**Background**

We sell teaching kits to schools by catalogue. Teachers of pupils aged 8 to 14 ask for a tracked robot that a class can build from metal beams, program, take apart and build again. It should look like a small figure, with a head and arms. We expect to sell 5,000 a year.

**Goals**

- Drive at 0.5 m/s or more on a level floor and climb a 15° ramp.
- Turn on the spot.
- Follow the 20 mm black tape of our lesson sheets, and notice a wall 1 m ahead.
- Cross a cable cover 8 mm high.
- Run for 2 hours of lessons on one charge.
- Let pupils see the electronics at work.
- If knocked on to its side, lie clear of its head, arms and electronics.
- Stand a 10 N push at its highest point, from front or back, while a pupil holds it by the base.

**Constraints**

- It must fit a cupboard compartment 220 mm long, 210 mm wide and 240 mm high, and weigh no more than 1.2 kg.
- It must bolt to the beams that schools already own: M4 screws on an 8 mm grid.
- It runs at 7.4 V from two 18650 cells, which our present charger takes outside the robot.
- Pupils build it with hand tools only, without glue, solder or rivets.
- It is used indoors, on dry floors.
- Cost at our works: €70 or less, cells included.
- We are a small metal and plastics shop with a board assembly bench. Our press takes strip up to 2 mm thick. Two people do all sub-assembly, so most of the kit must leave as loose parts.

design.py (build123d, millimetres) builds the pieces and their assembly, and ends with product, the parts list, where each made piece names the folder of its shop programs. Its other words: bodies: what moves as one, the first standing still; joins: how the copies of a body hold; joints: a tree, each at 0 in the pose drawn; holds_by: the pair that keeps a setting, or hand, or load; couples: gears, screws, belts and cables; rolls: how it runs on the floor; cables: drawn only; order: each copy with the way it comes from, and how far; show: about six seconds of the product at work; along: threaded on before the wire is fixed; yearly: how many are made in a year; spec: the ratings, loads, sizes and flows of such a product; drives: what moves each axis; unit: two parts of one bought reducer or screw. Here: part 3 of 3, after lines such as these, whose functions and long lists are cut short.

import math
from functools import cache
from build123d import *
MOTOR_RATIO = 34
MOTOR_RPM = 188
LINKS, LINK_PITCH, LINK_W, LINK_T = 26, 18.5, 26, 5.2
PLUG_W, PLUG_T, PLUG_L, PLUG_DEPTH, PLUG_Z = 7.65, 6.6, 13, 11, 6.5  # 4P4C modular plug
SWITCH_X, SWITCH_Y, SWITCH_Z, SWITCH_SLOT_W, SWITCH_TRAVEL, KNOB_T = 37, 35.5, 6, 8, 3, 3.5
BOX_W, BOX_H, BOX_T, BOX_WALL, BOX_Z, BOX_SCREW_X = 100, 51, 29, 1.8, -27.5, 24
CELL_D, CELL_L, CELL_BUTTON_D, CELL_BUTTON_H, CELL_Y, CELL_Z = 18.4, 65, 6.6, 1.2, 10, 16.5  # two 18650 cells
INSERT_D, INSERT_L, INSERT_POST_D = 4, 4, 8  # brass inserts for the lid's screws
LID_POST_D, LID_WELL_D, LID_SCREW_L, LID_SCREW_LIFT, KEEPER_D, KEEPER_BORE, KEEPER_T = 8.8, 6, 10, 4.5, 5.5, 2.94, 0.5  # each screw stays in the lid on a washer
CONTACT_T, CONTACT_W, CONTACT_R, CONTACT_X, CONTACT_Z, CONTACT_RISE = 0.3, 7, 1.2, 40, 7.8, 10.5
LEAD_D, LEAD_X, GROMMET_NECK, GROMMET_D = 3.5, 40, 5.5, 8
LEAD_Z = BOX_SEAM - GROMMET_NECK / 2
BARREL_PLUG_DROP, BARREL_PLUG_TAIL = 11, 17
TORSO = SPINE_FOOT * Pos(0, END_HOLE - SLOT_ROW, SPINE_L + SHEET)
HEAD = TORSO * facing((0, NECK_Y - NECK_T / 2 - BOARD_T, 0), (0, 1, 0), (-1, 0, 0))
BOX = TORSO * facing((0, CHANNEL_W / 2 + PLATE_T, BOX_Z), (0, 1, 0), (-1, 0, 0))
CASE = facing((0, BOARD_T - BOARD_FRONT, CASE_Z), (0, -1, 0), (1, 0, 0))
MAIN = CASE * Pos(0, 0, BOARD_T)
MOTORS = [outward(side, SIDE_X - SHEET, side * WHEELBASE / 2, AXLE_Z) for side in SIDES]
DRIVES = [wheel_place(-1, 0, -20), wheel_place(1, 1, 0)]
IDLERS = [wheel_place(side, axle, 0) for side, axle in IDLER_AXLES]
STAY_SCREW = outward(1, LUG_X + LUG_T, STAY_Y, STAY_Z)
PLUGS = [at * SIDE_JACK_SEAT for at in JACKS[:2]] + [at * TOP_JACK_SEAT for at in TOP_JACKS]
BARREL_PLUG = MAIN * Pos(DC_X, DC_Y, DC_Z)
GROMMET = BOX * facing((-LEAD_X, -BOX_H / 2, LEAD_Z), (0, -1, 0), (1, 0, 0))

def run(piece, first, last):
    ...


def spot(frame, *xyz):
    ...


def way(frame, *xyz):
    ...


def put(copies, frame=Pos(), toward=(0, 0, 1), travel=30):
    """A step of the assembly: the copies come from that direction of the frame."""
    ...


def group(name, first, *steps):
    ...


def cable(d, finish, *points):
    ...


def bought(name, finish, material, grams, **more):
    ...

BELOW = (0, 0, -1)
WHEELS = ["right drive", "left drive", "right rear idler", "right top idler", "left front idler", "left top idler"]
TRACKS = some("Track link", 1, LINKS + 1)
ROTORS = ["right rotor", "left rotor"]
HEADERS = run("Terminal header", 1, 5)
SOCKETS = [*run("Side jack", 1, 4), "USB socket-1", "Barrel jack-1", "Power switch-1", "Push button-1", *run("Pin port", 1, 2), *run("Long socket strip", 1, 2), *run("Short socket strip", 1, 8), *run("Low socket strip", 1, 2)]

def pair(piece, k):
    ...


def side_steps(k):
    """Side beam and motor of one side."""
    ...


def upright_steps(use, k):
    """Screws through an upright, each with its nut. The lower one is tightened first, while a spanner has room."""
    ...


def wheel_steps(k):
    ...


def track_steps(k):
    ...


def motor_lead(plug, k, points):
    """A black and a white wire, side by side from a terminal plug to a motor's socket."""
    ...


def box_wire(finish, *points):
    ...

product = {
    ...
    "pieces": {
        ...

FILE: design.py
        "Cover screw": {"bought": "TAPPING 2.2x9.5"},
        "Lid screw": {"bought": f"ISO7045 M3x{LID_SCREW_L}"},
        "Lid insert": {"bought": f"INSERT M3x{INSERT_L}"},
        "Lid washer": bought("nylon retaining washer for M3", "white plastic", "PA6", 0.01),
        "Contact screw": {"bought": "TAPPING 2.2x6.5"},
    },
    "bodies": {
        "frame": ["Base beam-1"],
        **{name: pair("Wheel half", k) + ([f"Gearmotor shaft-{k + 1}", f"Wheel hub-{k + 1}", f"Set screw-{k + 1}", *pair("Wheel screw", k)] if k < 2 else []) for k, name in enumerate(WHEELS)},
        **{name: [f"Gearmotor rotor-{k + 1}"] for k, name in enumerate(ROTORS)},
        "power knob": ["Switch knob-1"],
    },
    "joins": [
        # The pegs only clock a wheel's halves and keep them together for fitting; bush flanges or wheel screws hold them in use
        *[[*pair("Wheel half", k), "press"] for k in range(len(WHEELS))],
        *[[f"Track pin-{n}", f"Track link-{n}", "press"] for n in range(1, 2 * LINKS + 1)],
        *[[part, "Main board-1", "solder"] for part in SOCKETS + HEADERS],
        *[[strip, "Processor board-1", "solder"] for strip in run("Pin strip", 1, 2)],
        *[[part, "Head board-1", "solder"] for part in (*run("Transducer", 1, 2), "Top jack-1")],
        *[[part, "Line board-1", "solder"] for part in (*run("Optical head", 1, 2), "Top jack-2")],
        *[[plug, jack, "snap"] for plug, jack in zip(run("Modular plug", 1, 4), run("Side jack", 1, 2) + run("Top jack", 1, 2))],
        # These plug in, are gripped by the spring contacts of their sockets, and pull out by hand
        ["Radio module-1", "Short socket strip-1", "press"],
        *[[pins, socket, "press"] for pins, socket in zip(run("Pin strip", 1, 2), run("Low socket strip", 1, 2))],
        *[[plug, "Terminal header-1", "press"] for plug in run("Terminal plug", 1, 2)],
        ["Barrel plug-1", "Barrel jack-1", "press"],
        ["Protection module-1", "Battery tray-1", "glue"],
        *[[insert, "Battery tray-1", "press"] for insert in run("Lid insert", 1, 2)],
        *[[washer, screw, "press"] for washer, screw in zip(run("Lid washer", 1, 2), run("Lid screw", 1, 2))],
    ],

    "joints": [
        *[{"name": name, "type": "hinge", "on": "frame", "moves": name, "at": spot(at, 0, 0, 0), "axis": [1, 0, 0]} for name, at in zip(WHEELS + ROTORS, DRIVES + IDLERS + MOTORS)],
        {"name": "power", "type": "slide", "on": "frame", "moves": "power knob", "at": spot(MAIN, SWITCH_X, SWITCH_Y, SWITCH_Z), "axis": [1, 0, 0], "range": [0, SWITCH_TRAVEL], "holds_by": ["Switch knob-1", "Power switch-1"]},
    ],
    "couples": [
        *[{"follows": name, "drive": WHEELS[k], "ratio": MOTOR_RATIO, "between": [f"Gearmotor rotor-{k + 1}", f"Gearmotor shaft-{k + 1}"], "unit": True} for k, name in enumerate(ROTORS)],
        *[{"follows": WHEELS[k], "drive": WHEELS[k // 4], "between": [pair("Wheel half", k)[0], pair("Wheel half", k // 4)[0]], "belt": TRACKS[k // 4]} for k in range(2, 6)],
    ],
    "drives": [{"joint": WHEELS[k], "by": [f"Gearmotor case-{k + 1}", f"Gearmotor shaft-{k + 1}"], "rated": 0.09, "peak": 0.35, "speed": MOTOR_RPM * 6} for k in range(2)],
    # Supply rails
    #   Battery: two 18650 cells, 7.4 V (8.4 V full), through the 8 A protection module, the barrel plug, a 3 A resettable fuse and the power switch, which stops all.
    #     A current monitor chops the bridges at a start, stall or reversal, so that the battery gives 4.8 A at most.
    #     The cells are charged out of the robot, in the charger that comes with the kit.
    #   5 V, 2 A: step-down converter on the main board, for processor, radio, buzzer, lamps and both sensors. With the switch off, USB feeds this rail alone.
    # Loads
    #   Right and left gearmotor, 0.4 A running: a 12 A H-bridge with dead time each, and a 0.75 A resettable fuse, which cuts off a jammed motor;
    #     terminals M1 and M2, a black and white pair of 0.35 mm2.
    #   Head, 5 V 0.15 A, 0.5 A with all lamps lit: jack A and a four-core cable round the left shoulder.
    #   Line sensor, 5 V 0.05 A: jack B and a four-core cable behind the controller.
    #   Both sensor cables are ordinary reversed 4P4C cords: between a side-entry and a top-entry jack they join like-numbered pads.
    "cables": [
        cable(3.6, "black plastic", (spot(PLUGS[2], 0, 0, PLUG_L), way(PLUGS[2], 0, 0, 1)), ((15, 18, 194), (1, 0.5, -0.2)), ((40, 24, 184), (1, 0.1, -0.7)), ((53, 24, 175), (0.7, -0.1, -0.8)), ((56.5, 18, 159), (-0.1, -0.6, -1)),
              ((53, 7, 151), (-0.5, -0.9, -0.6)), ((44, -3, 144), (-0.7, -0.9, -0.3)), ((25, -29, 138), (-0.4, -0.8, -0.5)), (spot(PLUGS[0], 0, 0, PLUG_L), BELOW)),
        cable(3.6, "black plastic", (spot(PLUGS[1], 0, 0, PLUG_L), (0, 0, 1)), ((11, -31, 138), (0.1, 0.6, 0.8)), ((13, -20, 143), (0.2, 1, 0)), ((18, -8, 132), (0.4, 0.3, -1)), ((24, -3, 106), (0, 0.2, -1)), ((21, 7, 80), (-0.2, 0.5, -1)),
              ((13, 22, 58), (-0.6, 0.2, -0.8)), (spot(PLUGS[3], 0, 0, PLUG_L), BELOW)),
        cable(LEAD_D, "black plastic", (spot(GROMMET, 0, 0, -4), way(GROMMET, 0, 0, 1)), (spot(GROMMET, 0, 0, 9), way(GROMMET, 0, 0, 1)), ((38, 27, 70), BELOW), ((33, 22, 28), (-0.1, -0.3, -1)), ((28, 4, 17), (-0.2, -1, 0)),
              ((19, -22, 21), (-0.2, -0.8, 0.6)), ((17, -31, 34), (0.1, -0.4, 1)), (spot(BARREL_PLUG, -BARREL_PLUG_TAIL, -BARREL_PLUG_DROP, 0), (1, 0, 0.2))),
        *motor_lead(1, 0, [((32.5, -30.5, 39), (0.1, -0.1, -1)), ((41, -43, 29), (0.3, -0.7, -0.6)),
                           ((39, -48, 21), (-0.6, -0.2, -0.8)), ((25, -50, 14), (-1, 0, 0)), ((14, -44, 26), (-0.2, 0.3, 1)), ((11, -33, 44), (-0.5, 0.1, 0.6)), ((-8, -44, 47), (-0.8, -0.8, 0.2)),
                           ((-23, -62, 50), (-0.7, -0.8, -0.1)), ((-35, -71, 36), (-0.4, -0.1, -1)), ((-47, -60, 13), (-0.4, 0.9, -0.2)), ((-42, -42, 24), (0.7, 0.3, 0.4)), ((-5, -41, 29), (1, 0, 0)), ((10, -50, 35), (0.1, -0.9, 0.4))]),
        *motor_lead(0, 1, [((26, -30, 39), (0.3, 0.2, -1)), ((33, -28, 29), (0.7, 0.5, -0.6)),
                           ((49, -19, 21), (0.8, 0.7, -0.4)), ((56, 0, 17), (0, 1, 0)), ((44, 26, 19), (-0.8, 0.6, 0.1)), ((10, 39, 27), (-1, 0.2, 0.3)), ((-11, 48, 37), (-0.2, 0.9, 0.3))]),
        box_wire("red plastic", ((CONTACT_X + 2, -CELL_Y, CONTACT_Z + 1), (-0.2, 0.4, 1)), ((CONTACT_X - 1, -5.5, 13), (-0.7, 1, 0.2)), ((CONTACT_X - 4, 0, 13.5), (0, 1, 0)),
                 ((CONTACT_X - 1, 5.5, 13), (0.7, 1, -0.2)), ((CONTACT_X + 2, CELL_Y, CONTACT_Z + 1), (0.2, 0.4, -1))),
        box_wire("blue plastic", ((CONTACT_X - 2, CELL_Y, CONTACT_Z + 1), (0, -0.4, 1)), ((CONTACT_X - 3, 5.5, 13.2), (-0.3, -1, 0)), ((32, 0, 10), (-1, -0.2, -0.6)), ((BOX_SCREW_X, 0, 7), (-1, 0, -0.2)), ((14, 0, 3.5), (-1, 0, -0.3))),
        *[box_wire(finish, ((2 - CONTACT_X, side * CELL_Y, CONTACT_Z + 1), (0, -0.4 * side, 1)), ((3 - CONTACT_X, side * 5.5, 13.2), (0.3, -side, 0)), ((-32, side, 10), (1, 0, -0.6)), ((-BOX_SCREW_X, side * 2, 7), (1, 0, -0.2)),
                   ((-14, side * 2, 3.5), (1, 0, -0.3))) for finish, side in (("red plastic", -1), ("black plastic", 1))],
        *[box_wire(finish, ((-13, y, 3.5), (0, -1, 0)), ((-13, y - 14, 4), (-0.2, -1, 0)), ((-30, y / 2 - 17.5, 6), (-1, 0.1, 0.3)), ((-LEAD_X, 4 - BOX_H / 2, LEAD_Z), (0, -1, 0))) for finish, y in (("red plastic", -3), ("black plastic", 0))],
    ],
    "order": [
        {"put": ["Base beam-1"]},
        put(run("Corner bracket", 1, 2)), put(run("Corner screw", 1, 4)), put(run("Corner nut", 1, 4), toward=BELOW),
        *side_steps(0), *side_steps(1),
        put(run("Frame screw", 1, 2)), put(run("Frame standoff", 1, 2), toward=BELOW),
        *[step for k in range(2) for step in (put(f"Short beam-{k + 1}", MOTORS[k]), *upright_steps("Upright", k))],
        group("processor", "Processor board-1", put(run("Pin strip", 1, 2), CASE, BELOW)),
        group("controller", "Main board-1", put(SOCKETS + ["Switch knob-1"], CASE), *[put(header, CASE) for header in HEADERS], put("@processor", CASE), put("Radio module-1", CASE),
              put("Controller base-1", CASE, BELOW), put("Controller cover-1", CASE), put(run("Cover screw", 1, 4), CASE, BELOW),
              put("Spine-1", CASE, BELOW), put("Stay screw-1", STAY_SCREW, travel=45), put("Stay nut-1", STAY_SCREW, BELOW, 12)),
        put("@controller", travel=120), *upright_steps("Case", 0), *upright_steps("Case", 1),
        put("Nut strip-3", toward=(0, 1, 0)), put(run("Spine standoff", 1, 2), toward=BELOW), put("Belly beam-1", toward=BELOW),
        group("line sensor", "Line board-1", put(run("Optical head", 1, 2), toward=BELOW), put("Top jack-2")), put("@line sensor", toward=BELOW),
        put(run("Frame nut", 1, 2), toward=BELOW), put(run("Foot screw", 1, 2), toward=BELOW),
        *[step for k in range(len(WHEELS)) for step in wheel_steps(k)],
        group("shoulders", "Shoulder beam-1", put("Neck block-1", TORSO), put(run("Neck screw", 1, 2), TORSO, BELOW)),
        put("@shoulders", TORSO), put("Neck bracket-1", TORSO), {"put": ["Nut strip-4"], "path": [way(TORSO, 0, 0.8, 0), way(TORSO, 0, 0, -12), way(TORSO, 0, 30, 0)]}, put(run("Spine screw", 1, 2), TORSO),
        group("head", "Head board-1", put(run("Transducer", 1, 2), HEAD, BELOW), put("Top jack-1", HEAD)),
        put("@head", HEAD, BELOW), put(run("Head screw", 1, 2), HEAD, BELOW), put(run("Head nut", 1, 2), HEAD),
        put("Battery plate-1", BOX), put(run("Nut strip", 7, 8), TORSO, BELOW, 15), put(run("Plate screw", 1, 2), BOX),
        group("battery box", "Battery tray-1", put(run("Lid insert", 1, 2), BOX), put("Protection module-1", BOX), put(run("Cell contact", 1, 4), BOX), put(run("Contact screw", 1, 4), BOX), put("Lead grommet-1", BOX)),
        put("@battery box", BOX), put(run("Box screw", 1, 2), BOX, travel=45), put(run("Box nut", 1, 2), BOX, BELOW, 12),
        group("battery lid", "Battery lid-1", put(run("Lid screw", 1, 2), BOX), put(run("Lid washer", 1, 2), BOX, BELOW, 10)),
        put(run("Cell", 1, 2), BOX), put("@battery lid", BOX),
        *[step for k in range(2) for step in (put(f"Nut strip-{k + 5}", TORSO, BELOW, 15), put(f"Short beam-{k + 3}", MOTORS[k]), put(pair("Arm screw", k), MOTORS[k]))],
        *track_steps(0), *track_steps(1),
        *[put(f"Modular plug-{k + 1}", at, travel=15) for k, at in enumerate(PLUGS[:3])],
        {"put": ["Modular plug-4"], "path": [[0, 0, 14], [0, 4, 18], [0, 70, 0]]},
        *[put([f"Terminal plug-{k + 1}", *pair("Terminal screw", k)], toward=BELOW, travel=12) for k in range(2)], put("Barrel plug-1", toward=BELOW, travel=15),
    ],
    # Both sprockets drive, and they roll on the lower run of their tracks, not on the floor
    "rolls": {"along": [0, -1, 0], "wheels": [[WHEELS[k], pair("Wheel half", k)[0]] for k in range(2)], "driven_by": "right drive"},
    "show": [
        {"move": {"power": SWITCH_TRAVEL}, "seconds": 0.3},
        {"light": True, "seconds": 0.3},
        {"move": {"right drive": 540, "left drive": 540}, "seconds": 2, "steady": True},
        {"move": {"right drive": 180, "left drive": 180}, "seconds": 1.5},
        {"move": {"right drive": 720, "left drive": 720}, "seconds": 2},
    ],
    "spec": {"grams": 1000, "volts": 7.4, "run_hours": 2},
}
